A restaurant group with several hundred branches wants a serving robot that carries dishes from the kitchen to the tables and empties back again. Waiters walk most of their shift with full hands, and the group can't fill the posts. Staff load the robot and choose a table on its screen. It finds its own way there, offers the food and returns.

Branches differ in aisles, sills and house colours, so one robot must suit all of them. Guests and staff take dishes from its front or its rear. Staff must be able to stop it at once and push it aside by hand. A travelling technician changes the battery without lifting the robot. The group buys centrally and compares factory cost and service time.

It works indoors on hard floors and short carpet, among chair legs, shoes and spilt drinks.

| Need | Target or limit |
|---|---|
| Volume | 3,000 a year |
| Payload | 3 tiers, 10 kg each |
| Crockery on each tier | two 245 mm dinner plates |
| Clear height over each tier | at least 160 mm |
| Speed on the level | 1.2 m/s |
| Stop from travelling speed, full load | within 700 mm |
| Width, length, height | at most 520, 560, 1,450 mm |
| Turning on the spot | in a 700 mm aisle |
| Floor | 10 mm sills; 1:12 ramps, held there without power |
| Running time | 10 h at a mean 60 W |
| Empty mass | at most 50 kg |
| Strength | 150 N push at the top; 150 N hand near a tier's front edge |
| Protection | IP20; a 250 ml spill must not reach the electrics |
| Voltage | below 60 V DC |
| Factory cost | 3,000 US dollars |

The designer's answer:

**Design decisions**

**1. Loads to design for.** I allow 45 kg empty, so 75 kg loaded. A 1:12 ramp then pulls with 75 × 9.81 / 12 = 61 N. The other cases are a full-load stop, a 10 mm sill and the two 150 N hand loads.

**2. Turn about the middle.** Two driven wheels stand 370 mm apart near the middle of the base and steer by their difference in speed. The farthest corner sweeps a radius of 288 mm, a 576 mm circle. With the axle 165 mm further back, the nose corners would sweep 404 mm, and 808 mm doesn't fit a 700 mm aisle.

**3. Keep six wheels on the floor.** Four casters steady the body. If they were rigid, a 10 mm sill would lift one end by 10 mm, jolt the dishes and unload the tyres. So each caster has 15 mm of sprung travel, and each drive wheel hangs on a trailing arm with 10 mm each way. The arm is a 32 × 38 mm channel of 2.5 mm steel, with 90 mm from pivot to axle and 140 mm to its spring. The spring gives 39 N, or 39 × 140 / 90 = 61 N at the tyre; with the wheel's weight that makes about 95 N empty and 105 N loaded.

**4. Drive without gears.** On the ramp each wheel needs 31 N × 0.0825 m = 2.6 N m. A 24 V hub motor gives 8 N m rated and 15 peak, and 1.2 m/s is 139 rpm against its 200. A separate motor, gearbox, wheel and bearings would add cost and noise for torque that isn't needed. Spring-applied brakes of 4 N m hold 2 × 4 / 0.0825 = 97 N against the ramp's 61.

The motor's 17 mm shaft lies with its flat on the arm, between an aluminium cap and a 12 mm steel bar. Four M6 at about 4.6 kN hold 4 × 4.6 kN × 4.8 mm (half the flat) = 88 N m, against 15.

**5. What limits the stop.** Braking acts 48 mm below the arm's pivot and lightens the tyre: N = 105 − 48/90 × F. At a friction of 0.6, N is 79 N and both tyres brake with 95 N. That is 1.27 m/s² and 0.57 m. Ramps are taken at 0.6 m/s, where (95 − 61) / 75 = 0.45 m/s² gives 0.40 m.

**6. An arch, open front and rear.** A single rear column would close one side, and a hand near the front edge would load it over about 435 mm. Two uprights beside the tiers leave both ends open and cut that lever to 283 mm at the top tier. They lean back 8°, which sets the top 118 mm behind the foot, away from the edge over which a quick stop tips the robot.

The uprights step out 10 mm above the base, so the upper trays can be 404 mm wide and the lowest 382. Bent steel links make the step, so the aluminium cores stay straight and come from one profile. A 150 N push at the top puts 60 N m into each link: over 10 × 25 mm, 58 MPa against a yield of 355. The 5 mm head bracket sees 22 N m, about 130 MPa across its screw holes, also against 355.

**7. Three tiers.** Tray floors stand about 318, 540 and 785 mm up. The least clear height is 183 mm, under the brackets; between them it is 217 mm. The shelves are 3 mm aluminium. Steel of equal stiffness would weigh twice as much, some 4 kg more, and use up over half of the mass margin.

**8. Screen, stop and cables.** The head sits on the arch, its screen leaning back 15°. The stop button is on top of the head, where a hand presses it down between the casters. Even 150 N square on the leaning top tips the robot forward with only 150 × (0.28 × 1.31 − 0.96 × 0.24) = 20 N m, and the rear casters lift at about 45; on the neck behind the head, 40 N would lift them. The button makes the driver brake, then drops drive power and the brakes after one second; a loaded stop takes 1.2 / 1.27 = 0.94 s. A second button, on the neck, lifts the brakes while held, so staff can push the robot; the force this takes, on carpet too, has to be worked out and held against those 40 N. Three leads climb in clips on the cores' edges. All three end in keyed plugs behind the head, the third also at the release button. The motor leads have slack for the arms' travel.

**9. Spills.** A 7 mm gutter runs under the edge of the base's top panel, with a foam seal inside it. Two pipes lead from it to the floor. The power board stands on 12 mm standoffs.

**10. Battery.** 25.2 V × 32 Ah = 806 Wh. With 5% kept in reserve for lifting the brakes, and the pack aged to 80%, that leaves 806 × 0.95 × 0.8 = 613 Wh, or 10.2 h at 60 W. A pack of 645 Wh would miss the 10 h once it had lost 2% of its capacity. The pack lies low between the wheels on a sledge that slides out through a door in the tail.

With a dead pack alone, the brakes couldn't be lifted until a charger was plugged in. So a reserve battery of 25.2 V × 0.8 Ah = 20 Wh hangs under the main deck; it lifts the two 5 W brakes for 20 / 10 = 2 h of holding the release button.

**Bought parts.** Hub motors with brakes, casters, batteries, motor driver, computer, scanner, cameras, floor sensors, touchscreen, speakers, switches, plugs, bushes and polyurethane stops.

**Making**

- Base shells, upright covers, head and trays: injection-moulded; 3,000 sets a year carry the tools. One outer upright cover serves both sides, and the outer covers can take a branch's colour as a film.
- Plates, decks, shelves, arms, yoke and head bracket: laser-cut, and bent where needed. Press tools for each would cost more than they save at this volume.
- Shelf brackets: six a robot, 9,000 a year of each hand, so progressive dies.
- Upright cores, cross beam, pivot blocks and shaft caps: sawn from aluminium extrusions, then drilled.
- Posts, rods and pins: from free-cutting steel bar.

**Assembly and service**

1. Fit rear caster carriers, guide rods and droop stops to the bottom plate, then the arms with their motors, the bump stops and the springs.
2. Add motor driver, front caster bar and posts.
3. Lower the deck with its sensors, computer and reserve battery; add drain pipes, power board, cross beam and foot cores.
4. Close the base with skirt and upper shell.
5. Stack links, cores and yoke, each stood on a pin; lay in the cables; fit the covers and shelf brackets.
6. Mount and plug in the finished head; close the neck.
7. Fit top panel, battery, door, shelves and trays.

For a battery change, undo four door screws and two thumb screws, unplug the pack and pull the sledge. The time for this is still to be measured. The reserve battery is then in reach above, held by two screws. Holes in the bottom plate let a key reach the motor clamps.

**Check against the brief**

| Target | Verdict |
|---|---|
| 3,000 a year | to be tested in a pilot run |
| 3 × 10 kg | to be tested; sill hits on a rear caster are estimated at 570 to 650 N, within its rating of 80 kg × 9.81 = 785 N; a 40 kg caster would be overloaded by up to two thirds, and stiffer springs would make the hits grow |
| Two 245 mm plates a tier | met; on the lowest tray the rims overhang the ends by 27 mm |
| Clear height | met, 183 mm against 160 |
| 1.2 m/s | met, 139 of 200 rpm |
| Stop within 700 mm | missed with all 30 kg on the front places, where the stop just lifts the rear casters; otherwise to be tested, 0.57 m worked, about 0.6 m expected on a dry floor; 700 mm needs a friction of at least 39 / 84 = 0.46 |
| Width, length, height | met: 458, 499 and about 1,310 mm against 520, 560 and 1,450 |
| 700 mm aisle | met, 576 mm |
| Sills | to be tested; whether the tyres can push the loaded front casters up 10 mm from a standstill has to be worked out first |
| Ramp, held without power | to be tested on a wet ramp; the brakes suffice, but the tyres need a friction of at least 31 / 88 = 0.35 |
| 10 h | met until the pack is down to 80%: 10.2 h at 60 W even then, with 5% kept in reserve for lifting the brakes |
| 50 kg | met as drawn, the parts add up to about 45 kg; to be added up again with the longer nose |
| 150 N loads | to be tested on the whole arch and the shelves; only links and head bracket are worked; upright cores, yoke, shelf brackets and their screws have still to be |
| IP20, 250 ml spill | to be tested; the gutter holds only about 80 ml while it drains, so the flow through its two 5.8 mm spouts must be calculated |
| Below 60 V | met, 29.4 V when charging |
| Cost | not costed; hub motors, laser-cut sheet and shared profiles and covers serve it, but all parts must be priced before release |

Weak spots:

- With all 30 kg on the front places, a quick stop just lifts the rear casters. The front casters must go further forward under a longer nose, for which the length limit leaves 560 − 485 = 75 mm, as the shelves now reach 14 mm further forward than the nose. Whether that is enough for this stop and for a shove at the head has to be worked out; the turning circle will grow to about 650 mm at most, and the rear casters' load will grow too.
- The casters take most of the payload, so grip limits the loaded stop. If wet tyres give less friction than stop and ramp need, the arms' springs must press harder.
- A level push of about 40 N behind the head already unloads the rear casters; 150 N there (179 N m) would tip it over, as its empty weight resists with only about 45 + 190 × 0.14 = 72 N m. The brief asks for the 150 N as strength; what push the robot must also withstand without tipping is to be asked of the buyer, and the casters placed for it.
- The reserve battery is one more part to service.

To the buyer: the model that follows doesn't have the longer nose yet. The front casters' place must be put right before any robot goes to a branch.

design.py (build123d, millimetres) builds the pieces and their assembly, and ends with product, the parts list, where each made piece names the folder of its shop programs. Its other words: bodies: what moves as one, the first standing still; joins: how the copies of a body hold; joints: a tree, each at 0 in the pose drawn; stops: copies that meet at the end of a range; followers: pushed along until they touch; rolls: how it runs on the floor; springs: their two ends; cables: drawn only; order: each copy with the way it comes from, and how far; show: about six seconds of the product at work; along: threaded on before the wire is fixed; carries: the load of its use; yearly: how many are made in a year; spec: the ratings, loads, sizes and flows of such a product; drives: what moves each axis; tools: tool points with their payload; tolerances: datums, sizes and fits that matter, by piece. Part 1 of 3:

FILE: design.py
"""Restaurant serving robot: a sprung two-wheel base, a leaning arch with three shelves, and a touchscreen head."""

import math
from functools import cache

from build123d import *


SIDES = (1, -1)  # the robot's left, then its right; the nose points to -y
ON_FLOOR = (Align.CENTER, Align.CENTER, Align.MIN)
HANGING = (Align.CENTER, Align.CENTER, Align.MAX)
CLEAR = {3: 3.4, 4: 4.5, 5: 5.5, 6: 6.6}  # ISO 273 medium
PITCH = {3: 0.5, 4: 0.7, 5: 0.8, 6: 1.0}
SUNK_HEAD = 2.24  # ISO 10642 head, in diameters
CLINCH_HOLE = {3: 4.2, 4: 5.4, 5: 6.4}
PRESS, SLIP = 0.02, 0.02  # how much a reamed hole is under or over its dowel

# Base shells
BASE_PLAN = (223, 241, 560, 95)  # half width, half length, bow of nose and tail, corner radius
BASE_MIDDLE, BASE_WALL = 12, 3
SKIRT_Z, SEAM_Z, BASE_TOP = 25, 166, 257
SKIRT_DRAFT, SHELL_DRAFT = 1.5, 3
SKIRT_ROUND, SHELL_ROUND, SKIRT_FLANGE = 10, 7, 34
NOSE_SWELL = [(48, -0.8), (104, 1.4), (116, -0.8)]  # height, how far it stands out
SLOT_HEIGHT, SLOT_END = 21, -98
TAIL_FLAT = 1.6  # flat for the charging parts
CAMERA_Y, CAMERA_Z, CAMERA_SLOPE = -211, 246, 50
BAND_FOOT, BAND_RIM, BAND_TIP_Y = 171, 268, 26
FLANK_SWELL = [(12, 150), (-36, 226, 10), (-68, 226, 14), (-92, 150)]
LAP = 3  # the upper shell's lip inside the skirt
PANEL_PLAN, PANEL_CUP = (183, 218, 527, 45), 11
GUTTER_WIDTH, GUTTER_FLOOR, SEAL = 7, 246.5, (3, 1.5)  # under the panel's edge
DRAINS, SPOUT_D = [(x * (PANEL_PLAN[0] - GUTTER_WIDTH / 2), 100) for x in SIDES], 9
PIPE, PIPE_SPIGOT, PIPE_MOUTH = (18, 14, 220), (16, 9.5), 16  # outside, bore and length; diameter and length
HEEL_AT, HEEL = (203, 59.5), (14, 44.5, 17, 11)  # width, length, height at its front and rear
WELLS = [(x * 140, BASE_MIDDLE + y * 183) for x in SIDES for y in SIDES]
BAND_LUGS = [(-105, 226.5), (0, 237), (105, 226.5)]
SKIRT_SCREWS = [(side * x, y) for x, y in ((70, -200), (199, 88), (90, 219)) for side in SIDES]
DOOR_WIDTH, DOOR_SPAN, DOOR_GAP, DOOR_SEAT, DOOR_LEDGE = 192, (32, 153), 0.4, 235.5, 14
DOOR_SCREWS = [(x * 88.5, z) for x in SIDES for z in (48, 138)]
STRIP_LEVELS, STRIP_SCREW_X = (-81, -106), 28  # below the seam
TERMINAL_THICK, TERMINAL_LENGTH, WAVE_WASHER, STRIP_SLEEVE = 0.8, 15, 0.5, (6, 3.2, 5)
SWITCH_AT, SOCKET_AT = (18, -34), (-18, -34)

# Arch, in its own leaning frame: x across, y fore and aft, z up the uprights
LEAN, ARCH_Y = 8, -24
ARCH_HALF_DEPTH, ARCH_THICK, LIP, WALL = 44, 26, 5.5, 2.5
X_FOOT, X_MID, X_KNUCKLE, X_PEAK = 219, 229, 214, 119
LOW_JOGGLE, HIGH_JOGGLE = (398, 421), (919, 949)
INNER_START, BAND_SEAM, ANKLE_SEAM, KNUCKLE_SEAM, SHOULDER_SEAM = 250, 292, 466, 882, 1007
SHOULDER, ARCH_TOP, SOFFIT, CHIN = 1053, 1109, 1043, 1020
SEAM_GAP, COVER_FLOAT = 0.3, 0.7
COVER_SPAN = (ANKLE_SEAM + COVER_FLOAT, KNUCKLE_SEAM - COVER_FLOAT)
COLLAR = [(114, ARCH_TOP, 0), (74, 1025, 35), (-74, 1025, 35), (-114, ARCH_TOP, 0)]
COLLAR_THICK = 3.5
SCREW_ROW = 20  # each side of an upright's middle
ANKLE_BOSSES, UPRIGHT_BOSSES, KNUCKLE_BOSSES, KNUCKLE_SCREWS, ANKLE_SCREWS = (335, 383, 443), (482, 534, 782, 872), (899, 988), 971, 273
COVER_BOSSES, BOSS_WAY = ANKLE_BOSSES + UPRIGHT_BOSSES + KNUCKLE_BOSSES, 13
COVER_GUIDES, GUIDE_PLAY = (497, 856), 0.2
COVER_LAPS, LAP_PLAY, COVER_GATE = ((478, 650), (696, 870)), 0.4, 673
SHELF_SLOTS = (480, 594, 656, 718, 842)
SHOULDER_SCREWS = [(x * 162, y * 18) for x in SIDES for y in SIDES]
SOFFIT_SLOTS = [(x * 138, 0) for x in SIDES]
BRIDGE_SCREWS = [(x * 45, 12) for x in SIDES]

# Frame inside the arch
CORE_WIDTH, CORE_DEPTH, CORE_WEB, CORE_LAND = 60, 19, 4.5, 8
FOOT_SPAN, CORE_SPAN, LINK_SPAN = (190, 394), (430, 909), (262, 562)
CABLE_DEPTH, CABLE_Y, CABLE_CLIP = 10, 32.3, (4.2, 1.4, 4.8)
LINK_WIDTH, LINK_THICK, LINK_RADIUS, LINK_KINKS, LINK_CHAMFER = 25, 10, 20, (399, 425), 1.5
FOOT_SCREWS, LINK_SCREWS, YOKE_SCREWS = (274, 374), (450, 550), (816, 856, 886)
YOKE_THICK, YOKE_START, YOKE_KINKS = 5, 804, (916, 954)
DOWEL, SMALL_DOWEL = (4, 12), (3, 10)  # ISO 2338
STOP_GAP = 0.2  # the countersunk screws draw each end off the pin that it was stood on
FOOT_PIN, LINK_PIN, CORE_PIN = (end - STOP_GAP - DOWEL[0] / 2 for end in (LINK_SPAN[0], CORE_SPAN[0], YOKE_START))
BEAM_BOLTS = [(y * SCREW_ROW, z) for y in SIDES for z in (202, 230)]
BEAM_TOP, BEAM_FLANGE = 237, (-44, 58, 4)  # front edge, rear edge, thickness
BEAM_SCREWS = [(143, -36), (-143, -36), (0, -36), (0, 50)]

# Shelves and trays
BRACKET_LEVELS = (295, 519, 767)  # up the arch
BRACKET_RISE, BRACKET_DROP, BRACKET_REACH, BRACKET_HALF, BRACKET_THICK = 21, 13, 62, 33, 3
BRACKET_SLEEVE, SLEEVE_SHANK = (10, 5.3, WALL + 0.2), (7, 2.5)  # steel sleeves carry the clamp past the cover
SLEEVE_SLOT, SHELF_SCREW_IN = (13, 11), 20
SHELF_SCREW_Y = (BRACKET_LEVELS[2] - BRACKET_LEVELS[1]) * math.sin(math.radians(LEAN)) / 2  # three holes a side serve both upper levels
SHELF_THICK, SHELF_FLANGE, SHELF_CORNER = 3, 17, 64
SHELF_LIP, SHELF_LIP_SLOPE, SHELF_HOLE, SHELF_HOLE_IN = 9, 60, 4, (22, 15)
UPPER_TRAY = (202, 235, 6000, 66, 166)  # half width, half length, bow, corner radius, half length of the raised sides
LOWER_TRAY = (191, 208, 6000, 66, 138)
TRAY_WALL, TRAY_RIM, TRAY_SIDE = 2, 10, 20

# Head, in its own frame: origin in the middle of the screen, y up the screen, z out of it
HEAD_TILT, HEAD_RISE = 15, 45
HEAD_WIDTH, HEAD_HEIGHT, HEAD_DEPTH, HEAD_CORNER, HEAD_MIDDLE = 178, 264, 56, 36, 10
SCREEN = (124, 199)
FACE_CAMERA, GRILLE_AT = (46, 119), (49, -26)
BEZEL_BOSSES, BEZEL_BOSS_END = [(x * 74, y) for x in SIDES for y in (-84, 106)], -14
NECK_SCREWS = [(x * 38, y) for x in SIDES for y in (18, 100)]
HEAD_SCREWS = [(x * 17, y) for x in SIDES for y in (34, 62)]
HEAD_SEAM, HEAD_STEP, HEAD_CHAMFER = -48, 0.6, 1
HEAD_SOCKETS, SOCKET_TAIL, PLUG_TAIL = {"power": (38, -12), "data": (-38, -12), "sky": (-38, 60), "stop": (38, 60)}, 11, 30  # GX12
NECK_BACK, POD_BACK, POD_TOP = -110, -124, 126
STOP_BACK, RELEASE_Y, SKY_SHELF, SKY_REACH, SKY_WINDOW = 20, -10, 86, 32, -84
MAST_THICK, MAST_HALF, MAST_Y = 5, 26, -34
MAST_SCREWS = [(x * 17, -11) for x in SIDES]

# Chassis
PLATE_Z, PLATE_THICK, DECK_Z, DECK_THICK = SKIRT_Z + BASE_WALL, 5, 178, 4
PLATE_TOP, DECK_TOP = PLATE_Z + PLATE_THICK, DECK_Z + DECK_THICK
POSTS, POST_D, ROD_D, POST_THREAD = [(side * x, y) for side in SIDES for x, y in ((88, 100), (76, -99))], 14, 10, 14
POST_LENGTH = DECK_Z - PLATE_TOP
TRACK, WHEEL_D, WHEEL_WIDTH, SHAFT_D, SHAFT_FLAT = 370, 165, 45, 17, 7
AXLE_Z, WHEEL_WAY, DECK_WAY = WHEEL_D / 2, 160, 70
ARM_X, ARM_WIDTH, ARM_HEIGHT, ARM_THICK = 139, 32, 38, 2.5
ARM_TOP = AXLE_Z - SHAFT_FLAT
PIVOT_Y, PIVOT_Z, SPRING_Y, SWING = -90, 48, 50, (-6.2, 6.5)  # 10 mm each way at the wheel
ROD_SLOT, ROD_SLOT_Y = (23, ROD_D + 2), SPRING_Y + 3  # its ends stay clear of the rod while the stops give
PIN_CLIP, SHAFT_CLIP = (8, 16, 1), (12, 23, 1.3)  # DIN 6799: groove, outside, thickness
PIN_D, PIN_PLAY, PIN_HEAD, PIN_LENGTH, PIN_GROOVE = 10, 0.04, (14, 2), 36, (PIN_CLIP[0], 32.4, 1.1)
BLOCK_WIDTH, BLOCK_HALF, BLOCK_FOOT, BUSH_D = 24.5, 11, 37, 12
BLOCK_HOLES, BLOCK_DOWELS, DOWEL_DEPTH = [(0, 16), (0, 29)], [(7.5, 8), (-7.5, 32)], 7
CAP_HALF, CAP_HEIGHT, CAP_GAP, CAP_THREAD, CLAMP_BAR = 26, 30, 1, 17, (22, 48, 12)
CAP_SCREWS, CAP_DOWELS = [(x * 5.5, y * 14.5) for x in SIDES for y in SIDES], [(0, y * 22) for y in SIDES]
DOWEL_FLOAT = 0.5  # each way along the slot that takes the first dowel of a pair
SHAFT_COLLAR, SHAFT_GROOVE = (ARM_X + x * (ARM_WIDTH / 2 + 0.3) - TRACK / 2 for x in SIDES)
SHAFT_END = SHAFT_GROOVE - 5
SPRING_D, SPRING_WIRE, SPRING_COILS, SPRING_FREE = 22, 2.2, 15, 119
SPRING_SEAT, DROOP_WASHER = (30, 11, 2.5), (20, 10.5, 2)  # ISO 7093-2 and ISO 7089, size 10
SPRING_Z = ARM_TOP + SPRING_SEAT[2]
SPRING_FITTED = DECK_Z - SPRING_Z
DROOP_STOP, BUMP_STOP = 14, 82
SEAT_TRAVEL = (-13.5, SPRING_FITTED - BUMP_STOP)
FRONT_CASTER, REAR_CASTER, CASTER_ROOMS = (125, -155), (ARM_X, 165), (51, 60)
CASTER_HEIGHT, CASTER_D, CASTER_WIDTH, TRAIL, CASTER_PLATE, CASTER_HOLES = 98, 63, 22, 16, (60, 3), 46
CASTER_CROWN, CASTER_PIVOT, CASTER_SWING = -12, (-39, -60), 16  # from the middle of the plate's upper face
CASTER_SPRING, CASTER_SPRING_Y = (20, 8.5, 31.3), -22  # ISO 10069, 32 long when free
CASTER_SEAT = CASTER_CROWN - CASTER_SPRING[2]
CASTERS = [(side * x, y) for x, y in (FRONT_CASTER, REAR_CASTER) for side in SIDES]
CARRIER_THICK, CARRIER_RADIUS, CARRIER_TOE, CARRIER_WALL, CARRIER_FOOT = 8, 14, 38, 108, 38
CARRIER_FLARE, CARRIER_SCREWS = (77, 84), [(x * 10, 88) for x in SIDES]  # the foot widens behind the tyre, and is tapped where it is wide
CASTER_BAR = (2 * FRONT_CASTER[0] + CASTER_PLATE[0], CASTER_PLATE[0], 8)
SHORT_POSTS, SHORT_POST_LENGTH = [(x * 70, FRONT_CASTER[1] + y * 22) for x in SIDES for y in SIDES], CASTER_HEIGHT - PLATE_TOP
ROD_Z = PLATE_TOP + CARRIER_THICK
ROD_LENGTH = DECK_Z - ROD_Z
BATTERY, BATTERY_Y, PAD, BOX_THICK, BOX_SIDE, BOX_EAR = (150, 240, 89), 65, (90, 130, 6), 1.5, 36, 25
BOX_TOP = PLATE_TOP + BOX_THICK
BATTERY_Z, BATTERY_PLUG = BOX_TOP + PAD[2], (60, 76)
LID_Z = BATTERY_Z + BATTERY[2] + 0.7 * PAD[2]  # the upper pad is squeezed by 30%
BOX_SCREWS, KEEPERS = ([(x * 60, BATTERY_Y + y * 134) for x in SIDES] for y in SIDES)
LID_STUDS = [(x * 20, BATTERY_Y + y * 134) for x in SIDES for y in SIDES]
RESERVE, RESERVE_EAR, RESERVE_Y = (106, 56, 18), 2, 115  # it lifts the brakes when the pack is flat
RESERVE_SCREWS = [(x * 61, RESERVE_Y) for x in SIDES]
DRIVER_Y, DRIVER_HEIGHT, DRIVER_SCREWS = -130, 35, [(x * 55, y * 30) for x in SIDES for y in SIDES]
DRIVER_PORTS = {"left motor": (38, 14), "right motor": (-38, 14), "power": (-13, 36), "data": (13, 36), "brake": (13, 14)}
SCANNER_Y, SCANNER_HOLES, SCANNER_DECK_Z, SCANNER_DECK_THICK, BAFFLE_Y = -160, 50, 152, 3, -80
LIP_SCREWS = [(x, -62) for x in (-65, 0, 65)]
GROMMETS, GROMMET_HOLE, PIPE_HOLE = [(side * x, y) for x, y in ((122, -63), (135, 150), (130, 84)) for side in SIDES], 30, 22
SENSOR_TURNS, SENSOR_INSET, SENSOR_DIP, SENSOR_HOLES, SENSOR_LEAD = (-16, 0, 16), 11.5, 35, [(x * 10, 2) for x in SIDES], (0, 2)
COMPUTER_Y, COMPUTER_SCREWS, SENSOR_PORTS = -120, [(x * 65, y * 30) for x in SIDES for y in SIDES], (-50, 37, 50)
CAMERA_FOOT_SCREWS, CAMERA_SCREW_X = [(x * 20, -172) for x in SIDES], 22.5
DEPTH_CAMERA, CAMERA_DROP, CAMERA_BACK = (90, 25, 25), -5, -31

# Circuit boards
BOARD_THICK = 1.6
POWER_BOARD, POWER_Y, STANDOFF = (220, 130), 135, 12
POWER_HOLES = [(x * 104, y * 59) for x in (-1, 0, 1) for y in (-1, 0, 1)]
POWER_PLUGS = {"battery": (94, 42), "strips": (90, 0), "socket": (90, -16), "switch": (44, 0), "left brake": (74, -54), "head": (36, -57), "computer": (22, -57),
               "driver": (-94, 42), "pack": (-92, -12), "reserve": (-92, 10), "serial": (-92, -25), "right brake": (-74, -54), "stop": (-40, -57), "brake": (-24, -57)}
HEAD_BOARD, HEAD_BOARD_AT = (110, 60), (0, -62, -44)
HEAD_BOARD_HOLES = [(x * 49, y * 24) for x in SIDES for y in SIDES]
HEAD_PLUGS = {"power": (34, 22), "data": (-32, 22), "left": (48, 0), "right": (-48, 0), "screen": (0, -22), "face": (12, 22), "sky": (-10, 22)}


def tan(degrees):
    return math.tan(math.radians(degrees))


ARCH = Pos(0, ARCH_Y, 0) * Rot(-LEAN, 0, 0)
UPRIGHTS = [ARCH, ARCH * Rot(0, 0, 180)]
HEAD_ON_ARCH = Pos(0, -ARCH_HALF_DEPTH, ARCH_TOP) * Rot(90 - HEAD_TILT + LEAN, 0, 0) * Pos(0, HEAD_RISE, HEAD_DEPTH)
HEAD = ARCH * HEAD_ON_ARCH
SKY_ON_HEAD = Pos(0, SKY_SHELF, -HEAD_DEPTH - MAST_THICK / 2) * Rot(HEAD_TILT - 90, 0, 0)
POD_ROOF = Pos(0, POD_TOP, -HEAD_DEPTH) * Rot(-92, 0, 0) * Pos(0, -SKY_WINDOW - HEAD_DEPTH, 0)
STOP_ON_HEAD = Pos(0, HEAD_MIDDLE + HEAD_HEIGHT / 2, 0) * Rot(-91.5, 0, 0) * Pos(0, STOP_BACK, 0)
CAMERA = Pos(0, CAMERA_Y, CAMERA_Z) * Rot(CAMERA_SLOPE, 0, 0)
TAIL = Pos(0, BASE_MIDDLE + BASE_PLAN[1] - TAIL_FLAT, SEAM_Z) * Rot(0, 0, 180) * Rot(90 + SKIRT_DRAFT, 0, 0)
YOKE_TOP = SOFFIT + WALL + YOKE_THICK
SEAL_Z = BASE_TOP - WALL - 2 / 3 * SEAL[1]  # the foam is squeezed by a third
SENSORS = [Pos(0, BASE_MIDDLE - BASE_PLAN[1] + BASE_PLAN[2], DECK_Z) * Rot(0, 0, turn) * Pos(0, SENSOR_INSET - BASE_PLAN[2]) for turn in SENSOR_TURNS]


# ---------------------------------------------------------------- outlines and plain bodies


def rounded_line(corners, closed=False):
    """A line through corners (x, y) or (x, y, radius)."""
    points, count, runs = [Vector(*c[:2]) for c in corners], len(corners), []
    for k, (corner, here) in enumerate(zip(corners, points)):
        if len(corner) < 3 or corner[2] <= 0:
            runs.append((here, None, here))
            continue
        back, ahead = (points[k - 1] - here).normalized(), (points[(k + 1) % count] - here).normalized()
        half = math.acos(back.dot(ahead)) / 2
        reach, bulge = corner[2] / math.tan(half), corner[2] * (1 / math.sin(half) - 1)
        runs.append((here + back * reach, here + (back + ahead).normalized() * bulge, here + ahead * reach))
    edges = []
    for k, (start, middle, end) in enumerate(runs):
        if middle is not None:
            edges.append(Edge.make_three_point_arc(start, middle, end))
        if closed or k < count - 1:
            edges.append(Edge.make_line(end, runs[(k + 1) % count][0]))
    return Wire(edges)


def region(corners):
    return Face(rounded_line(corners, closed=True))


def shifted(corners, by):
    """The same line, moved to its left."""
    points, moved = [Vector(*c[:2]) for c in corners], []
    ways = [(b - a).normalized() for a, b in zip(points, points[1:])]
    for corner, here, before, after in zip(corners, points, ways[:1] + ways, ways + ways[-1:]):
        point = here + Vector(-before.Y - after.Y, before.X + after.X) * (by / (1 + before.dot(after)))
        radius = corner[2] if len(corner) > 2 else 0
        moved.append((point.X, point.Y, radius and radius - by * math.copysign(1, before.cross(after).Z)))
    return moved


def both_sides(half):
    return [*half, *((-c[0], *c[1:]) for c in reversed(half))]


def folded(points, thick, radius=None):
    """The edge of bent stock, from its middle line; sheet is bent to an inside radius of one thickness."""
    line = [points[0], *((*p, radius or 1.5 * thick) for p in points[1:-1]), points[-1]]
    return region(shifted(line, thick / 2) + shifted(line, -thick / 2)[::-1])


def prism(face, plane, start, end):
    return Solid.extrude(plane.offset(start) * face, plane.z_dir * (end - start))


def pillow(plan, inset=0):
    """Straight flanks, bowed ends and round corners."""
    width, length, bow, corner = (size - inset for size in plan[:4])
    turn = math.asin((width - corner) / (bow - corner))
    centre = Vector(width - corner, length - bow + (bow - corner) * math.cos(turn))
    arc = [centre + Vector(math.sin(a), math.cos(a)) * corner for a in (math.pi / 2, math.pi / 4, turn)]
    back = [Vector(-p.X, p.Y) for p in reversed(arc)]
    edges = []
    for way in SIDES:
        edges += [Edge.make_three_point_arc(*(p * way for p in three)) for three in (arc, (arc[2], Vector(0, length), back[0]), back)]
        edges.append(Edge.make_line(back[2] * way, arc[0] * -way))
    return Face(Wire(edges))


def stacked(*levels):
    """A solid with straight sides through (face, height) levels."""
    return Solid.make_loft([Pos(0, 0, z) * face.outer_wire() for face, z in levels], ruled=True)


def oblong(width, height, radius):
    return region([(x * width / 2, y * height / 2, radius) for x, y in ((1, 1), (-1, 1), (-1, -1), (1, -1))])


def peg(tip, way, d, length, draft=0.0):
    """A round that is d across at its tip and widens along way."""
    plane = Plane(tip, z_dir=way)
    return Solid.make_cone(d / 2, d / 2 + length * tan(draft), length, plane) if draft else Solid.make_cylinder(d / 2, length, plane)


def grid(across):
    return [(x * across / 2, y * across / 2) for x in SIDES for y in SIDES]


def skin_x(level):
    """The outer face of an upright at that level."""
    return X_FOOT if level < LOW_JOGGLE[0] else X_MID if level < HIGH_JOGGLE[0] else X_KNUCKLE


def frame_x(level):
    """The face of the frame that the inner cover lies on."""
    return skin_x(level) - ARCH_THICK + WALL


def inward(x, y, z):
    return Plane((x, y, z), z_dir=(-1, 0, 0))


# ---------------------------------------------------------------- base shells


def base_outline(inset):
    return Pos(0, BASE_MIDDLE) * pillow(BASE_PLAN, inset)


def skirt_inset(z):
    return (SEAM_Z - z) * tan(SKIRT_DRAFT)


def shell_level(z, inset):
    return base_outline(inset + (z - SEAM_Z) * tan(SHELL_DRAFT)), z


@cache
def skirt_body(inset):
    with BuildPart() as body:
        add(stacked(*((base_outline(inset + skirt_inset(z)), z) for z in (SKIRT_Z + inset, SEAM_Z + inset))))
        fillet(body.faces().sort_by(Axis.Z)[0].edges(), SKIRT_ROUND - inset)
        add(prism(Pos(0, inset - 96) * oblong(120, 160, 0), Plane(TAIL), -inset, 10), mode=Mode.SUBTRACT)
    return body.part


@cache
def scanner_slot():
    with BuildPart() as slot:
        with BuildSketch(Plane.YZ):
            with Locations((SLOT_END - 150, SEAM_Z)):
                SlotOverall(300, SLOT_HEIGHT)
        extrude(amount=300, both=True)
    return slot.part


@cache
def wheel_ways():
    """What the floor of the base leaves open for wheels and casters."""
    with BuildSketch() as ways:
        for (x, y), room in zip((FRONT_CASTER, REAR_CASTER), CASTER_ROOMS):
            with Locations((x, y), (-x, y)):
                Circle(room)
        with GridLocations(TRACK, 0, 2, 1):
            RectangleRounded(WHEEL_WIDTH + 5, WHEEL_WAY, 4)
    return ways.sketch


@cache
def skirt_opening():
    with BuildPart() as opening:
        with BuildSketch(Plane.XY.offset(SKIRT_Z)):
            add(base_outline(SKIRT_FLANGE))
            add(wheel_ways())
        extrude(amount=8)
    return opening.part


def lap_room():
    """The step in the skirt's upper edge."""
    return stacked((base_outline(1.5), SEAM_Z - LAP - 0.4), (base_outline(1.4), SEAM_Z + 1))


def door_way(gap):
    """The battery door's outline, from its seat to beyond the tail"""
    low, high = DOOR_SPAN
    return prism(Pos(0, (low + high) / 2) * oblong(DOOR_WIDTH + 2 * gap, high - low + 2 * gap, 6 + gap), Plane.XZ, -300, -DOOR_SEAT)


def door_ledge(grow):
    near, far, back = DOOR_WIDTH / 2 - DOOR_LEDGE - grow, DOOR_WIDTH / 2 + DOOR_GAP, DOOR_SEAT - 4 - grow
    return region([(near, back), (far + WALL + grow, back), (far + WALL + grow, 260), (far, 260), (far, DOOR_SEAT), (near, DOOR_SEAT)])


@cache
def make_skirt():
    with BuildPart() as skirt:
        add(skirt_body(0))
        # Bumper swell round the nose, kept within the wall's thickness
        add(stacked(*((Pos(0, -proud - 1) * base_outline(skirt_inset(z) + 1), z) for z, proud in NOSE_SWELL)).split(Plane.XZ))
        add(skirt_body(BASE_WALL), mode=Mode.SUBTRACT)
        add(lap_room(), mode=Mode.SUBTRACT)
        add(scanner_slot(), mode=Mode.SUBTRACT)
        add(skirt_opening(), mode=Mode.SUBTRACT)
        with Locations(*((x, y, SKIRT_Z) for x, y in SKIRT_SCREWS)):
            Cylinder(CLEAR[4] / 2, BASE_WALL, align=ON_FLOOR, mode=Mode.SUBTRACT)
        # Opening for the battery, with a ledge on each side for the door's inserts
        ledge = stacked((door_ledge(1.1), SKIRT_Z), (door_ledge(0), DOOR_SPAN[1] - 8)) & skirt_body(BASE_WALL / 2)
        add([ledge, ledge.mirror(Plane.YZ)])
        add(door_way(DOOR_GAP), mode=Mode.SUBTRACT)
        add([peg((x, DOOR_SEAT, z), (0, -1, 0), 4, 6) for x, z in DOOR_SCREWS], mode=Mode.SUBTRACT)
    return skirt.part


def door_cups(d, floor=0):
    return [peg((x, DOOR_SEAT + floor, z), (0, 1, 0), d, 14, 1.5) for x, z in DOOR_SCREWS]


@cache
def make_battery_door():
    """It lies flush in the tail and carries the main switch, the charging socket and the dock's strips"""
    with BuildPart() as door:
        add(skirt_body(0) & door_way(0))
        add(skirt_body(BASE_WALL) - door_cups(10.4), mode=Mode.SUBTRACT)
        add(door_cups(6.4, 2), mode=Mode.SUBTRACT)
        add([peg((x, DOOR_SEAT, z), (0, 1, 0), CLEAR[3], 2) for x, z in DOOR_SCREWS], mode=Mode.SUBTRACT)
        with BuildSketch(Plane(TAIL)):
            with Locations(SWITCH_AT):
                Circle(10.1)
            with Locations(SOCKET_AT):
                Circle(6.1)
            with Locations(*((0, y) for y in STRIP_LEVELS)):
                Circle(CLEAR[6] / 2)
                with GridLocations(2 * STRIP_SCREW_X, 0, 2, 1):
                    Circle(CLEAR[3] / 2)
        extrude(amount=5, both=True, mode=Mode.SUBTRACT)
    return door.part


def foot_place(side):
    """Where an upright stands on the base."""
    return side * (X_FOOT - 15), ARCH_Y + BASE_TOP * tan(LEAN)


@cache
def shell_body(inset):
    with BuildPart() as body:
        add(stacked(shell_level(SEAM_Z - inset, inset), shell_level(BASE_TOP - inset, inset)))
        fillet(body.faces().sort_by(Axis.Z)[-1].edges(), SHELL_ROUND - inset)
        notch = shifted(both_sides([(70, 30), (42, 0, 8)]), inset)
        add(prism(region(notch), Plane(CAMERA * Rot(90, 0, 0)), -60, 60), mode=Mode.SUBTRACT)
        # A shallow swell on each flank, between the slot and the band
        flank = Pos(BASE_PLAN[0] - 0.3 - inset, 0, SEAM_Z) * Rot(0, -0.7, 0) * Pos(0, 0, -SEAM_Z) * Plane.YZ.location
        swell = (flank * stacked((region(shifted(FLANK_SWELL, -12)), -4.5), (region(FLANK_SWELL), 0))).split(Plane.XY.offset(SEAM_Z + 1))
        add([swell, swell.mirror(Plane.YZ)])
    return body.part


def shell_wells(d, lift=0):
    return [peg((x, y, DECK_TOP + lift), (0, 0, 1), d, BASE_TOP - DECK_TOP - lift, 1) for x, y in WELLS]


def foot_notches():
    """Ways for the uprights through the top, with room on the inside to fit their covers."""
    return [Pos(*foot_place(side)) * Pos(-side * 1.5, 0) * stacked((oblong(25.6, 91, 1), BASE_TOP - 10), (oblong(26, 91.4, 1.2), BASE_TOP + 1)) for side in SIDES]


def panel_outline(inset):
    """The top panel, cut back round the camera's notch."""
    return (Pos(0, BASE_MIDDLE) * pillow(PANEL_PLAN, inset) - Pos(0, CAMERA_Y - 10) * oblong(132 + 2 * inset, 56 + 2 * inset, 8 + inset)).face()


def panel_band(outer, inner, low, high, taper=0.0):
    """A band between two insets of the panel's outline; it widens upward by taper on each side."""
    outside, inside = (stacked((panel_outline(inset + lean), low), (panel_outline(inset), high)) for inset, lean in ((outer, taper), (inner, -taper)))
    return outside - inside


@cache
def gutter(wall):
    """The trough under the gap round the panel; without a wall, the room in it"""
    return panel_band(-wall, GUTTER_WIDTH + wall * SEAL[0] / WALL, GUTTER_FLOOR - wall, BASE_TOP - WALL + wall / 2, 0.3)


@cache
def make_top_panel():
    under = BASE_TOP - WALL
    with BuildPart() as panel:
        add(prism(panel_outline(0.5), Plane.XY, under, BASE_TOP))
        # Ribs
        rib = region(both_sides([(0.55, under - 7), (0.75, under + 1)]))
        add([prism(Pos(x, 0) * rib, Plane.XZ, -180, 180) for x in (-75, 75)])
        add([prism(Pos(y, 0) * rib, Plane.YZ, -168, 168) for y in (-135, -45, 45, 135)])
        # Cups for the screws; they centre it in the shell's wells
        add([peg((x, y, under - PANEL_CUP), (0, 0, 1), 10, PANEL_CUP + 1, 1) for x, y in WELLS])
        add([peg((x, y, BASE_TOP - PANEL_CUP), (0, 0, 1), 7.3, PANEL_CUP, 1) for x, y in WELLS], mode=Mode.SUBTRACT)
        with Locations(*WELLS):
            Hole(CLEAR[4] / 2)
    return panel.part


@cache
def make_upper_shell():
    under = BASE_TOP - BASE_WALL
    with BuildPart() as shell:
        add(shell_body(0))
        add(shell_body(BASE_WALL), mode=Mode.SUBTRACT)
        lip, inside = (stacked((base_outline(low), SEAM_Z - LAP), (base_outline(high), SEAM_Z)) for low, high in ((1.9, 1.8), (BASE_WALL - 0.1, BASE_WALL)))
        add(lip - inside)
        # A gutter with two spouts takes what is spilt round the top panel; its inner wall carries the seal and the four wells
        add(prism(panel_outline(0), Plane.XY, under - 1, BASE_TOP), mode=Mode.SUBTRACT)
        add([gutter(WALL), *shell_wells(13)])
        add([gutter(0), prism(panel_outline(0), Plane.XY, BASE_TOP - WALL, BASE_TOP)], mode=Mode.SUBTRACT)
        add(panel_band(1, GUTTER_WIDTH + SEAL[0] + 0.5, SEAL_Z, BASE_TOP), mode=Mode.SUBTRACT)
        add([peg((x, y, GUTTER_FLOOR - 16), (0, 0, 1), SPOUT_D, 15, 0.5) for x, y in DRAINS])
        add([peg((x, y, GUTTER_FLOOR), (0, 0, -1), 5.8, 16, 0.5) for x, y in DRAINS], mode=Mode.SUBTRACT)
        add(shell_wells(8.6, BASE_WALL), mode=Mode.SUBTRACT)
        with Locations(*((x, y, DECK_TOP) for x, y in WELLS)):
            Cylinder(CLEAR[4] / 2, BASE_WALL, align=ON_FLOOR, mode=Mode.SUBTRACT)
        with Locations(*((x, y, under) for x, y in BAND_LUGS)):
            Cylinder(CLEAR[3] / 2, BASE_WALL, align=ON_FLOOR, mode=Mode.SUBTRACT)
        add(scanner_slot(), mode=Mode.SUBTRACT)
        add(foot_notches(), mode=Mode.SUBTRACT)
        # The depth camera's window
        with Locations((0, CAMERA_Y, CAMERA_Z)):
            add(stacked((oblong(62, 11, 4), -15), (oblong(63.6, 12.6, 4.8), 15)), mode=Mode.SUBTRACT)
    return shell.part


def on_arch(y, z):
    """A point of the arch's side view, in the robot's side view."""
    point = (ARCH * Pos(0, y, z)).position
    return point.Y, point.Z


def band_edge():
    """The band's lower edge, from its knee under the upright's front to beyond the tail."""
    return [on_arch(-ARCH_HALF_DEPTH, INNER_START), (BAND_TIP_Y, BAND_FOOT, 14), (300, BAND_FOOT)]


def band_room():
    """Under the rim, and up the inside of the two stubs."""
    return stacked(shell_level(SEAM_Z - 40, -0.2), shell_level(BAND_SEAM + 40, -0.2))


@cache
def make_tail_band():
    stub_front, stub_back = (on_arch(y * ARCH_HALF_DEPTH, BAND_SEAM) for y in (-1, 1))
    heel = stub_back[0] + 0.5
    with BuildPart() as band:
        add(stacked(shell_level(SEAM_Z, -BASE_WALL), shell_level(BAND_SEAM + 10, -BASE_WALL)))
        add(band_room(), mode=Mode.SUBTRACT)
        add(prism(region([*band_edge(), (300, BAND_RIM), (heel, BAND_RIM, 6), stub_back, stub_front]), Plane.YZ, -300, 300), mode=Mode.INTERSECT)
        # Rim, with three lugs that are screwed to the upper shell from inside
        with BuildSketch(Plane.XY.offset(BAND_RIM)):
            add(shell_level(BAND_RIM, -1.5)[0])
            add(shell_level(BAND_RIM, 2)[0], mode=Mode.SUBTRACT)
            with Locations(*((x, y + 3) for x, y in BAND_LUGS)):
                SlotOverall(19, 12, rotation=90)
            with Locations((0, heel + 8)):
                Rectangle(600, 300, align=(Align.CENTER, Align.MIN), mode=Mode.INTERSECT)
        extrude(amount=-2)
        add([peg((x, y, BASE_TOP), (0, 0, 1), 6.4, BAND_RIM - BASE_TOP - 1, 1) for x, y in BAND_LUGS])
        add([peg((x, y, BASE_TOP), (0, 0, 1), 2.3, 9, -0.5) for x, y in BAND_LUGS], mode=Mode.SUBTRACT)
    return band.part


@cache
def make_foot_trim():
    """The flare where an upright meets the base; its origin is in the middle of the way through the shell."""
    hug = both_sides([(46, 6.5), (45.6, 1.5, 9), (35.6, -11.4, 6)])
    with BuildPart() as trim:
        add(stacked(*((region(shifted(hug, out)), z) for out, z in ((7, 0), (6.9, 1.2), (1.4, 5.5)))))
        add(stacked(*((region(shifted(hug, out)), z) for out, z in ((0.1, 0), (0, 5.5)))), mode=Mode.SUBTRACT)
        split(bisect_by=Plane.XZ.offset(-5.5))
    return trim.part


def heel_body(inset):
    width, length, front, rear = HEEL
    side_view = shifted([(length, -inset), (length - 0.4, rear, 4), (-inset, front)], inset)
    flanks = both_sides([(width / 2 - inset, -inset), (width / 2 - inset - 0.5, front)])
    return prism(region([*side_view, (-0.3 - inset, -inset)]), Plane.YZ, -width, width) & prism(region(flanks), Plane.XZ, -length, 10)


def heel_relief():
    """Room for the foot trim's flare."""
    return prism(region([(8, 0), (-4, 10), (-4, 0)]), Plane.YZ, -HEEL[0], HEEL[0])


@cache
def make_heel_trim():
    """The wedge behind the foot of an upright."""
    with BuildPart() as trim:
        add(heel_body(0))
        add([heel_body(2), heel_relief()], mode=Mode.SUBTRACT)
    return trim.part


@cache
def make_camera_window():
    with BuildPart() as pane:
        with BuildSketch():
            RectangleRounded(72, 26, 4)
        extrude(amount=1.5)
    return pane.part


@cache
def make_charging_strip():
    """A contact for the dock"""
    with BuildPart() as strip:
        with BuildSketch():
            SlotOverall(76, 11)
            with GridLocations(STRIP_SCREW_X, 0, 3, 1):
                Circle(3 / 2, mode=Mode.SUBTRACT)
        extrude(amount=4)
    return strip.part


# ---------------------------------------------------------------- arch covers

OUTER_SECTION = [(ARCH_HALF_DEPTH, LIP), (ARCH_HALF_DEPTH - 0.2, 0, 4)]  # fore and aft, depth from the outer face
INNER_SECTION = [(ARCH_HALF_DEPTH - 0.3, LIP), (ARCH_HALF_DEPTH - 0.6, 13, 8), (34, ARCH_THICK, 5)]


def upright_line(start, end):
    joggles = [(X_FOOT, LOW_JOGGLE[0], 15), (X_MID, LOW_JOGGLE[1], 41), (X_MID, HIGH_JOGGLE[0], 41), (X_KNUCKLE, HIGH_JOGGLE[1], 15)]
    return [(skin_x(start), start), *(c for c in joggles if start < c[1] < end), (skin_x(end), end)]


def shoulder_line():
    return both_sides([(X_KNUCKLE + 0.2, SHOULDER_SEAM - 10), (X_KNUCKLE - 1, SHOULDER, 40), (X_PEAK, ARCH_TOP, 30)])


def swept(section, line, inset=0):
    """A cover's body along the arch's outer line; with an inset, the room inside it."""
    hollow = math.copysign(inset, section[-1][1] - section[0][1])
    path = Plane.XZ * rounded_line(line)
    return Solid.sweep(Plane(path @ 0, x_dir=(0, 1, 0), z_dir=path % 0) * region(shifted(both_sides(section), hollow)), path)


def cover_screws(levels):
    """Where the screws that draw the two covers together bear."""
    return [(skin_x(z) - ARCH_THICK + 3, y * SCREW_ROW, z) for z in levels for y in SIDES]


def screw_cups(levels):
    return [peg((x + 2, y, z), (-1, 0, 0), 10, 4, 2) for x, y, z in cover_screws(levels)]


def outer_cover(start, end, levels):
    line, reach = upright_line(start + SEAM_GAP, end), ARCH_THICK - 5 - WALL
    with BuildPart() as cover:
        add(swept(OUTER_SECTION, line))
        add(swept(OUTER_SECTION, line, WALL), mode=Mode.SUBTRACT)
        add([peg((x + 2, y, z), (1, 0, 0), 6, reach + 1, 0.75) for x, y, z in cover_screws(levels)])
        add([peg((x + 2, y, z), (1, 0, 0), 2.35, reach, -0.5) for x, y, z in cover_screws(levels)], mode=Mode.SUBTRACT)
    return cover.part


def inner_cover(start, end, levels):
    line = upright_line(start + SEAM_GAP, end)
    with BuildPart() as cover:
        add(swept(INNER_SECTION, line))
        add(swept(INNER_SECTION, line, WALL), mode=Mode.SUBTRACT)
        add(screw_cups(levels))
        add([peg(at, (-1, 0, 0), 6.2, 4, 2) for at in cover_screws(levels)], mode=Mode.SUBTRACT)
        add([peg(at, (1, 0, 0), 3.2, 3) for at in cover_screws(levels)], mode=Mode.SUBTRACT)
    return cover.part


def cover_laps(play):
    """Tongues along the outer cover's lips, which keep the long seams in line; with play, their rebates in the inner cover"""
    edge, inside = X_MID - LIP, ARCH_HALF_DEPTH - WALL
    tongue = Pos(edge - 0.5, inside + 0.55 - play / 2) * oblong(3 + 2 * play, 1 + 2 * play, 0)
    laps = [prism(tongue, Plane.XY, start - 2 * play, end + 2 * play) for start, end in COVER_LAPS]
    return laps + [lap.mirror(Plane.XZ) for lap in laps]


@cache
def make_outer_ankle_cover():
    return outer_cover(BAND_SEAM, ANKLE_SEAM, ANKLE_BOSSES)


@cache
def make_outer_upright_cover():
    with BuildPart() as cover:
        add(outer_cover(*COVER_SPAN, UPRIGHT_BOSSES))
        add(cover_laps(0))
    return cover.part


@cache
def make_outer_knuckle_cover():
    return outer_cover(KNUCKLE_SEAM, SHOULDER_SEAM - SEAM_GAP, KNUCKLE_BOSSES)


def sleeve_slots(levels):
    """They let a cover slide along the upright past the shelf brackets' sleeves"""
    with BuildPart() as slots:
        for level in levels:
            with BuildSketch(Plane.YZ.offset(frame_x(level))):
                with Locations(*((y * SCREW_ROW, level) for y in SIDES)):
                    SlotOverall(*SLEEVE_SLOT, rotation=90)
            extrude(amount=-WALL)
    return slots.part


def cover_guides():
    """Ribs on each side of the core, with a lead-in"""
    rib = Pos(frame_x(COVER_SPAN[0]), CORE_WIDTH / 2 + GUIDE_PLAY) * region([(-0.5, 0), (2.2, 0), (3, 0.8), (3, 5.5), (-0.5, 3)])
    ribs = [prism(rib, Plane.XY, z - 0.75, z + 0.75) for z in COVER_GUIDES]
    return ribs + [rib.mirror(Plane.XZ) for rib in ribs]


@cache
def make_inner_ankle_cover():
    with BuildPart() as cover:
        add(inner_cover(INNER_START, ANKLE_SEAM, ANKLE_BOSSES))
        add(sleeve_slots(BRACKET_LEVELS[:1]), mode=Mode.SUBTRACT)
        with Locations(*ankle_screws()):
            CounterSinkHole(CLEAR[3] / 2, SUNK_HEAD * 3 / 2, depth=WALL + 1, counter_sink_angle=90)
    return cover.part


@cache
def make_inner_upright_cover():
    with BuildPart() as cover:
        add(inner_cover(*COVER_SPAN, UPRIGHT_BOSSES))
        add(cover_guides())
        with BuildSketch(Plane.YZ.offset(X_MID - ARCH_THICK)):
            with Locations(*((0, z) for z in SHELF_SLOTS)):
                SlotOverall(20, 4)
            with Locations(*((0, z) for z in YOKE_SCREWS[:2])):
                Circle(3)
        extrude(amount=WALL, mode=Mode.SUBTRACT)
        add(sleeve_slots(BRACKET_LEVELS[1:]), mode=Mode.SUBTRACT)
        with Locations(anchor_screw()):
            CounterSinkHole(CLEAR[3] / 2, SUNK_HEAD * 3 / 2, depth=WALL + 1, counter_sink_angle=90)
        add(cover_laps(LAP_PLAY), mode=Mode.SUBTRACT)
    return cover.part


def anchor_screw():
    """The one place where the long cover is fixed along the upright, under the top bracket"""
    return inward(X_MID - ARCH_THICK, 0, BRACKET_LEVELS[2])


def ankle_screws():
    return [inward(X_FOOT - ARCH_THICK, y * SCREW_ROW, ANKLE_SCREWS) for y in SIDES]


def knuckle_screws():
    return [inward(X_KNUCKLE - ARCH_THICK, y * SCREW_ROW, KNUCKLE_SCREWS) for y in (-1, 0, 1)]


@cache
def make_inner_knuckle_cover():
    with BuildPart() as cover:
        add(inner_cover(KNUCKLE_SEAM, SHOULDER_SEAM - SEAM_GAP, KNUCKLE_BOSSES))
        with Locations(*knuckle_screws()):
            CounterSinkHole(CLEAR[3] / 2, SUNK_HEAD * 3 / 2, depth=WALL + 1, counter_sink_angle=90)
    return cover.part


def collar_prism(grow, front, back):
    """The collar's outline between two planes behind the head's back."""
    line = shifted(COLLAR, grow)
    body = prism(region([(line[0][0] + 30, line[0][1] + 63), *line[1:-1], (line[-1][0] - 30, line[-1][1] + 63)]), Plane.XZ, 20, 120)
    head_back = Plane(HEAD_ON_ARCH).offset(-HEAD_DEPTH)
    return body.split(head_back.offset(-front), Keep.BOTTOM).split(head_back.offset(-back), Keep.TOP)


@cache
def make_shoulder_cover():
    room = swept(OUTER_SECTION, shoulder_line(), WALL)
    under_skin = prism(region(shifted(shoulder_line(), WALL - 0.5)), Plane.XZ, -40, 40)
    with BuildPart() as cover:
        add(swept(OUTER_SECTION, shoulder_line()))
        add(room, mode=Mode.SUBTRACT)
        split(bisect_by=Plane.XY.offset(SHOULDER_SEAM))
        add(collar_prism(0, 0, COLLAR_THICK).split(Plane.XY.offset(ARCH_TOP - 2), Keep.BOTTOM))
        add([peg((x, y, YOKE_TOP), (0, 0, 1), 7.2, 40, 0.5) & under_skin for x, y in SHOULDER_SCREWS])
        add([peg((x, y, YOKE_TOP), (0, 0, 1), 2.9, 29, -0.5) for x, y in SHOULDER_SCREWS], mode=Mode.SUBTRACT)
        # Way for the head bracket and the cables, under the neck
        with BuildSketch(Plane.XY.offset(ARCH_TOP)):
            with Locations((0, -16)):
                RectangleRounded(94, 44, 5)
        extrude(amount=-WALL, mode=Mode.SUBTRACT)
    return cover.part


@cache
def bridge_body(inset):
    soffit = shifted(both_sides([(194, SOFFIT), (112, SOFFIT, 50), (66, CHIN, 50)]), -inset)
    crown = [(-X_PEAK + 4, ARCH_TOP - 10), (X_PEAK - 4, ARCH_TOP - 10)]
    flanks = both_sides([(29 - inset, CHIN - 5), (42 - inset, ARCH_TOP - 5)])
    with BuildPart() as web:
        add(prism(region([*soffit, (-194, SOFFIT + 6), *crown, (194, SOFFIT + 6)]), Plane.XZ, -50, 50))
        add(prism(region(flanks), Plane.YZ, -200, 200), mode=Mode.INTERSECT)
        add(swept(INNER_SECTION, shoulder_line(), inset))
        # Draft on the two short legs
        add(prism(region(both_sides([(42.8 - inset, SHOULDER_SEAM - 5), (44.3 - inset, ARCH_TOP)])), Plane.YZ, -X_MID, X_MID), mode=Mode.INTERSECT)
        add(collar_prism(1.5 - inset, COLLAR_THICK - 4 * inset, 28).split(Plane.XY.offset(ARCH_TOP - LIP - 0.5 + inset), Keep.BOTTOM))
        split(bisect_by=Plane.XY.offset(SHOULDER_SEAM))
    return web.part


@cache
def make_bridge():
    with BuildPart() as bridge:
        add(bridge_body(0))
        add(bridge_body(WALL), mode=Mode.SUBTRACT)
        add(collar_prism(0.2, -10, COLLAR_THICK + 0.2), mode=Mode.SUBTRACT)
        with Locations(*((x, y, SOFFIT) for x, y in SHOULDER_SCREWS)):
            Cylinder(2, WALL, align=ON_FLOOR, mode=Mode.SUBTRACT)
        with BuildSketch(Plane.XY.offset(SOFFIT)):
            with Locations(*SOFFIT_SLOTS):
                SlotOverall(16, 7)
        extrude(amount=WALL, mode=Mode.SUBTRACT)
        # Two bosses hold it to the yoke while the cables are laid in
        top = YOKE_TOP - YOKE_THICK
        add([peg((x, y, top), (0, 0, -1), 7.2, top - CHIN - 2, 0.5) for x, y in BRIDGE_SCREWS])
        add([peg((x, y, top), (0, 0, -1), 2.9, top - CHIN - WALL - 1, -0.5) for x, y in BRIDGE_SCREWS], mode=Mode.SUBTRACT)
    return bridge.part


# ---------------------------------------------------------------- head


def head_outline(inset):
    return Pos(0, HEAD_MIDDLE) * oblong(HEAD_WIDTH - 2 * inset, HEAD_HEIGHT - 2 * inset, HEAD_CORNER - inset)

@cache
def head_body(inset, step=0):
    with BuildPart() as body:
        add(stacked(*((head_outline(inset + step - z * tan(1.5)), z) for z in (inset - HEAD_DEPTH, inset))))
        fillet(body.faces().sort_by(Axis.Z)[0].edges(), 5 - inset)
    return body.part


@cache
def grille():
    """Concentric oval slots, tied by four slanting bars."""
    with BuildSketch() as slots:
        for width in (35, 24.5, 14):
            SlotCenterToCenter(28, width)
            SlotCenterToCenter(28, width - 6, mode=Mode.SUBTRACT)
        SlotCenterToCenter(22, 3)
        for end, angle in ((13, 50), (13, -50), (-13, 130), (-13, -130)):
            with Locations(Pos(end, 0) * Rot(0, 0, angle)):
                Rectangle(24, 2.2, align=(Align.MIN, Align.CENTER), mode=Mode.SUBTRACT)
    return slots.sketch


def head_wells(d, floor=0):
    return [peg((x, y, BEZEL_BOSS_END - floor), (0, 0, -1), d, HEAD_DEPTH + BEZEL_BOSS_END - floor, 1) for x, y in BEZEL_BOSSES]


@cache
def make_head_housing():
    floor, (board_x, board_y, board_z) = WALL - HEAD_DEPTH, HEAD_BOARD_AT
    board_bosses = [(board_x + x, board_y + y, board_z) for x, y in HEAD_BOARD_HOLES]
    with BuildPart() as housing:
        add([head_body(0).split(Plane.XY.offset(HEAD_SEAM)), head_body(0, HEAD_STEP)])
        chamfer(housing.faces().sort_by(Axis.Z)[-1].outer_wire().edges(), HEAD_CHAMFER)
        add(head_body(WALL), mode=Mode.SUBTRACT)
        with BuildSketch(Plane.YZ):
            with Locations(GRILLE_AT):
                add(grille())
        extrude(amount=HEAD_WIDTH, both=True, mode=Mode.SUBTRACT)
        # Vents under the chin
        with BuildSketch(Plane.XZ):
            with Locations((0, -24)), GridLocations(30, 7, 3, 2):
                SlotOverall(24, 3)
        extrude(amount=HEAD_HEIGHT, mode=Mode.SUBTRACT)
        # Screw wells, bosses and 12 mm holes for the GX12 sockets in the back
        add(head_wells(10.6))
        add(head_wells(6.8, WALL), mode=Mode.SUBTRACT)
        add([peg((x, y, BEZEL_BOSS_END), (0, 0, -1), 3.2, WALL) for x, y in BEZEL_BOSSES], mode=Mode.SUBTRACT)
        add([peg((x, y, floor + 9), (0, 0, -1), 7.4, 10, 1) for x, y in NECK_SCREWS + HEAD_SCREWS])
        add([peg((x, y, floor + 9), (0, 0, -1), 2.85, 9 + WALL, -0.5) for x, y in NECK_SCREWS + HEAD_SCREWS], mode=Mode.SUBTRACT)
        add([peg(at, (0, 0, -1), 6, board_z - floor + 1, 1) for at in board_bosses])
        add([peg(at, (0, 0, -1), 2.3, board_z - floor, -0.5) for at in board_bosses], mode=Mode.SUBTRACT)
        with Locations(*((x, y, floor) for x, y in HEAD_SOCKETS.values())):
            Cylinder(6.1, WALL, align=HANGING, mode=Mode.SUBTRACT)
        # The stop button's 16 mm hole, in the top
        with Locations(STOP_ON_HEAD):
            Cylinder(8.1, 10, mode=Mode.SUBTRACT)
    return housing.part


@cache
def make_bezel():
    with BuildPart() as bezel:
        with BuildSketch():
            add(head_outline(WALL + 0.3))
            RectangleRounded(*SCREEN, 1, mode=Mode.SUBTRACT)
            with Locations(FACE_CAMERA):
                Circle(3.7, mode=Mode.SUBTRACT)
        extrude(amount=-WALL)
        add([peg((x, y, BEZEL_BOSS_END), (0, 0, 1), 6, -BEZEL_BOSS_END - 1, 1) for x, y in BEZEL_BOSSES])
        add([peg((x, y, BEZEL_BOSS_END), (0, 0, 1), 2.3, -BEZEL_BOSS_END - WALL, -0.5) for x, y in BEZEL_BOSSES], mode=Mode.SUBTRACT)
    return bezel.part


def neck_hump(side_view, half_width, inset):
    """A hump on the head's back, with leaning cheeks and round edges."""
    cheeks = both_sides([(half_width - inset, -HEAD_DEPTH + 20), (half_width - inset - 7, -HEAD_DEPTH - 80)])
    with BuildPart() as hump:
        add(prism(region(shifted(side_view, inset)), Plane.YZ, -80, 80))
        add(prism(region(cheeks), Plane.XZ, -200, 200), mode=Mode.INTERSECT)
        sides = hump.faces().sort_by(Axis.X)
        fillet([e for e in sides[0].edges() + sides[-1].edges() if e.center().Z < -HEAD_DEPTH], 7 - inset)
    return hump.part


@cache
def neck_body(inset):
    front = 10 - HEAD_DEPTH
    roof = [(POD_TOP + (z + HEAD_DEPTH) * tan(2), z) for z in (POD_BACK, front)]
    with BuildPart() as body:
        add(neck_hump([(-100, front), (-95, NECK_BACK, 9), (95, NECK_BACK, 9), (100, front)], 58, inset))
        add(neck_hump([(34, front), (70, POD_BACK, 9), (*roof[0], 9), roof[1]], 61.5, inset))
    return body.part


def neck_wells(d, floor=0):
    return [peg((x, y, -HEAD_DEPTH - floor), (0, 0, -1), d, 75, 1) for x, y in NECK_SCREWS]


@cache
def make_neck_cover():
    with BuildPart() as neck:
        add(neck_body(0))
        add(neck_body(WALL) - neck_wells(12), mode=Mode.SUBTRACT)
        split(bisect_by=Plane.XY.offset(-HEAD_DEPTH), keep=Keep.BOTTOM)
        split(bisect_by=Plane(HEAD_ON_ARCH.inverse() * Pos(0, 0, ARCH_TOP + SEAM_GAP)))
        # Screw wells, the release button's 16 mm hole and the ceiling camera's window
        add(neck_wells(7.8, WALL), mode=Mode.SUBTRACT)
        add([peg((x, y, -HEAD_DEPTH), (0, 0, -1), 3.9, WALL) for x, y in NECK_SCREWS], mode=Mode.SUBTRACT)
        with Locations((0, RELEASE_Y, NECK_BACK)):
            Cylinder(8.1, WALL, align=ON_FLOOR, mode=Mode.SUBTRACT)
        add(peg((0, POD_TOP - 8, SKY_WINDOW), (0, 1, 0), 26, 10), mode=Mode.SUBTRACT)
    return neck.part


@cache
def make_ceiling_window():
    with BuildPart() as pane:
        Cylinder(18, 1.5, align=ON_FLOOR)
    return pane.part


# ---------------------------------------------------------------- shelves and trays


def bracket_places(level):
    y, z = on_arch(0, level)
    return [Pos(side * (frame_x(level) - BRACKET_SLEEVE[2]), y, z) * Rot(0, 0, 90 - side * 90) for side in SIDES]


def shelf_top(level):
    return on_arch(0, level)[1] + BRACKET_RISE + SHELF_THICK


def shelf_screws(levels):
    return [at * Pos(-SHELF_SCREW_IN, y * SHELF_SCREW_Y, BRACKET_RISE + SHELF_THICK) for z in levels for at in bracket_places(z) for y in SIDES]


@cache
def make_shelf_bracket():
    t = BRACKET_THICK
    top, cheek = BRACKET_RISE - t / 2, BRACKET_HALF - t / 2
    wedge = [(-9, BRACKET_RISE), (-9, -BRACKET_DROP, 3), (-17, -BRACKET_DROP, 3), (-BRACKET_REACH, 7, 3), (-BRACKET_REACH, BRACKET_RISE)]
    with BuildPart() as bracket:
        add(prism(folded(both_sides([(cheek, -BRACKET_DROP), (cheek, top)]), t), Plane.YZ, -BRACKET_REACH, 0))
        add(prism(region(wedge), Plane.XZ, -BRACKET_HALF, BRACKET_HALF), mode=Mode.INTERSECT)
        add(prism(folded([(-10, top), (-t / 2, top), (-t / 2, -BRACKET_DROP)], t), Plane.XZ, 2 * t - BRACKET_HALF, BRACKET_HALF - 2 * t))
        fillet(bracket.edges().filter_by(Axis.X).group_by(Axis.X)[-1], 3)
        # The holes for its two sleeves, turned by the upright's lean, set the shelf level
        with BuildSketch(Plane.YZ):
            with PolarLocations(SCREW_ROW, 2, -LEAN):
                Circle(SLEEVE_SHANK[0] / 2)
        extrude(amount=-t, mode=Mode.SUBTRACT)
        with Locations(*((-SHELF_SCREW_IN, y * SHELF_SCREW_Y, BRACKET_RISE) for y in SIDES)):
            Hole(CLINCH_HOLE[4] / 2)
    return bracket.part


@cache
def make_right_shelf_bracket():
    with BuildPart() as bracket:
        mirror(make_shelf_bracket(), about=Plane.XZ)
    return bracket.part


def shelf(plan, levels):
    t, edge, half = SHELF_THICK, plan[0] - 3, plan[4] - 4
    knee, straight = Vector(plan[1] + 2.5, -t / 2), edge - 2 * t - SHELF_CORNER
    tip = knee + Vector(SHELF_LIP, 0).rotate(Axis.Z, SHELF_LIP_SLOPE)
    with BuildPart() as plate:
        add(prism(folded(both_sides([(edge - t / 2, SHELF_FLANGE), (edge - t / 2, -t / 2)]), t), Plane.XZ, -half, half))
        fillet(plate.edges().filter_by(Axis.X).group_by(Axis.Z)[-1], 6)
        with BuildSketch():
            RectangleRounded(2 * (edge - 2 * t), 2 * (plan[1] - 1), SHELF_CORNER)
        extrude(amount=-t)
        # A low lip at the front and at the rear, just outside the tray
        add(prism(folded(both_sides([(tip.X, tip.Y), (knee.X, knee.Y)]), t), Plane.YZ, -straight, straight))
        fillet([e for e in plate.edges().filter_by(GeomType.LINE) if abs(abs(e.center().Y) - tip.X) < 0.01], 4)
        with GridLocations(2 * (edge - SHELF_HOLE_IN[0]), 2 * (half - SHELF_HOLE_IN[1]), 2, 2):
            Hole(SHELF_HOLE / 2)
        with Locations(*sorted({(round(at.position.X, 4), round(at.position.Y, 4)) for at in shelf_screws(levels)})):
            CounterSinkHole(CLEAR[4] / 2, SUNK_HEAD * 4 / 2, counter_sink_angle=90)
        with BuildSketch(Plane.YZ):
            with Locations(*((way * (half - back), 10) for way in SIDES for back in (35, 85))):
                Circle(SHELF_HOLE / 2)
        extrude(amount=edge, both=True, mode=Mode.SUBTRACT)
    return plate.part


@cache
def make_upper_shelf():
    return shelf(UPPER_TRAY, BRACKET_LEVELS[1:])


@cache
def make_lower_shelf():
    return shelf(LOWER_TRAY, BRACKET_LEVELS[:1])


def tray_sides(plan, inset):
    """The raised sides; with an inset, the pockets in them that slip over the shelf's flanges."""
    edge, half = plan[0], plan[4]
    across = shifted([(edge, -inset), (edge - 0.4, TRAY_SIDE, 2.6), (edge - 8.6, TRAY_SIDE, 2.6), (edge - 11.6, -inset)], inset)
    along = shifted(both_sides([(half, -inset), (half - 1, TRAY_SIDE, 6)]), inset)
    side = prism(region(across), Plane.XZ, -half - 1, half + 1) & prism(region(along), Plane.YZ, 0, edge + 1)
    return [side, Rot(0, 0, 180) * side]


def tray(plan):
    with BuildPart() as body:
        add(stacked((pillow(plan, 0.5), 0), (pillow(plan, 0.8), TRAY_RIM)))
        add(stacked((pillow(plan, 3.7), TRAY_WALL), (pillow(plan, 3.4), TRAY_RIM)), mode=Mode.SUBTRACT)
        fillet(body.edges().group_by(Axis.Z)[-1], 1.2)
        add(tray_sides(plan, 0))
        add(tray_sides(plan, TRAY_WALL), mode=Mode.SUBTRACT)
        # Non-slip grooves in nested hexagons
        with BuildSketch(mode=Mode.PRIVATE) as nest:
            for across in range(84, 0, -12):
                RegularPolygon(across, 6, major_radius=False, rotation=30)
                RegularPolygon(across - 1.5, 6, major_radius=False, rotation=30, mode=Mode.SUBTRACT)
        with BuildSketch(Plane.XY.offset(TRAY_WALL)):
            with GridLocations(174, 200, 2, 2):
                add(nest.sketch)
        extrude(amount=-0.3, mode=Mode.SUBTRACT)
    return body.part


@cache
def make_upper_tray():
    return tray(UPPER_TRAY)


@cache
def make_lower_tray():
    return tray(LOWER_TRAY)


# ---------------------------------------------------------------- frame of the arch


def core_section():
    """The upright's extrusion, x out from its inner face: a web for the tongues between two lands for the shelf screws, and a cable clip on each edge."""
    land, back, half = (LINK_WIDTH + 0.6) / 2, CORE_DEPTH - 2.5, CORE_WIDTH / 2
    (groove, wall, height), middle = CABLE_CLIP, ARCH_THICK - WALL - CABLE_DEPTH
    lips = both_sides([(groove / 2 + wall, 0), (groove / 2 + wall, height, 0.5), (groove / 2 - 0.3, height, 0.4), (groove / 2, height - 2), (groove / 2, 0, 0.5)])
    edge = [(CORE_DEPTH, half, 1), *((middle + x, half + y, *radius) for x, y, *radius in lips), (0, half, 1)]
    outline = [*edge, *((x, -y, *radius) for x, y, *radius in reversed(edge))]
    hollow = [(x, y, 0.5) for y, x in both_sides([(half - 3, back), (half - 3, CORE_LAND), (land, CORE_LAND), (land, CORE_WEB)])]
    return Face(rounded_line(outline, True), [rounded_line(hollow, True)])
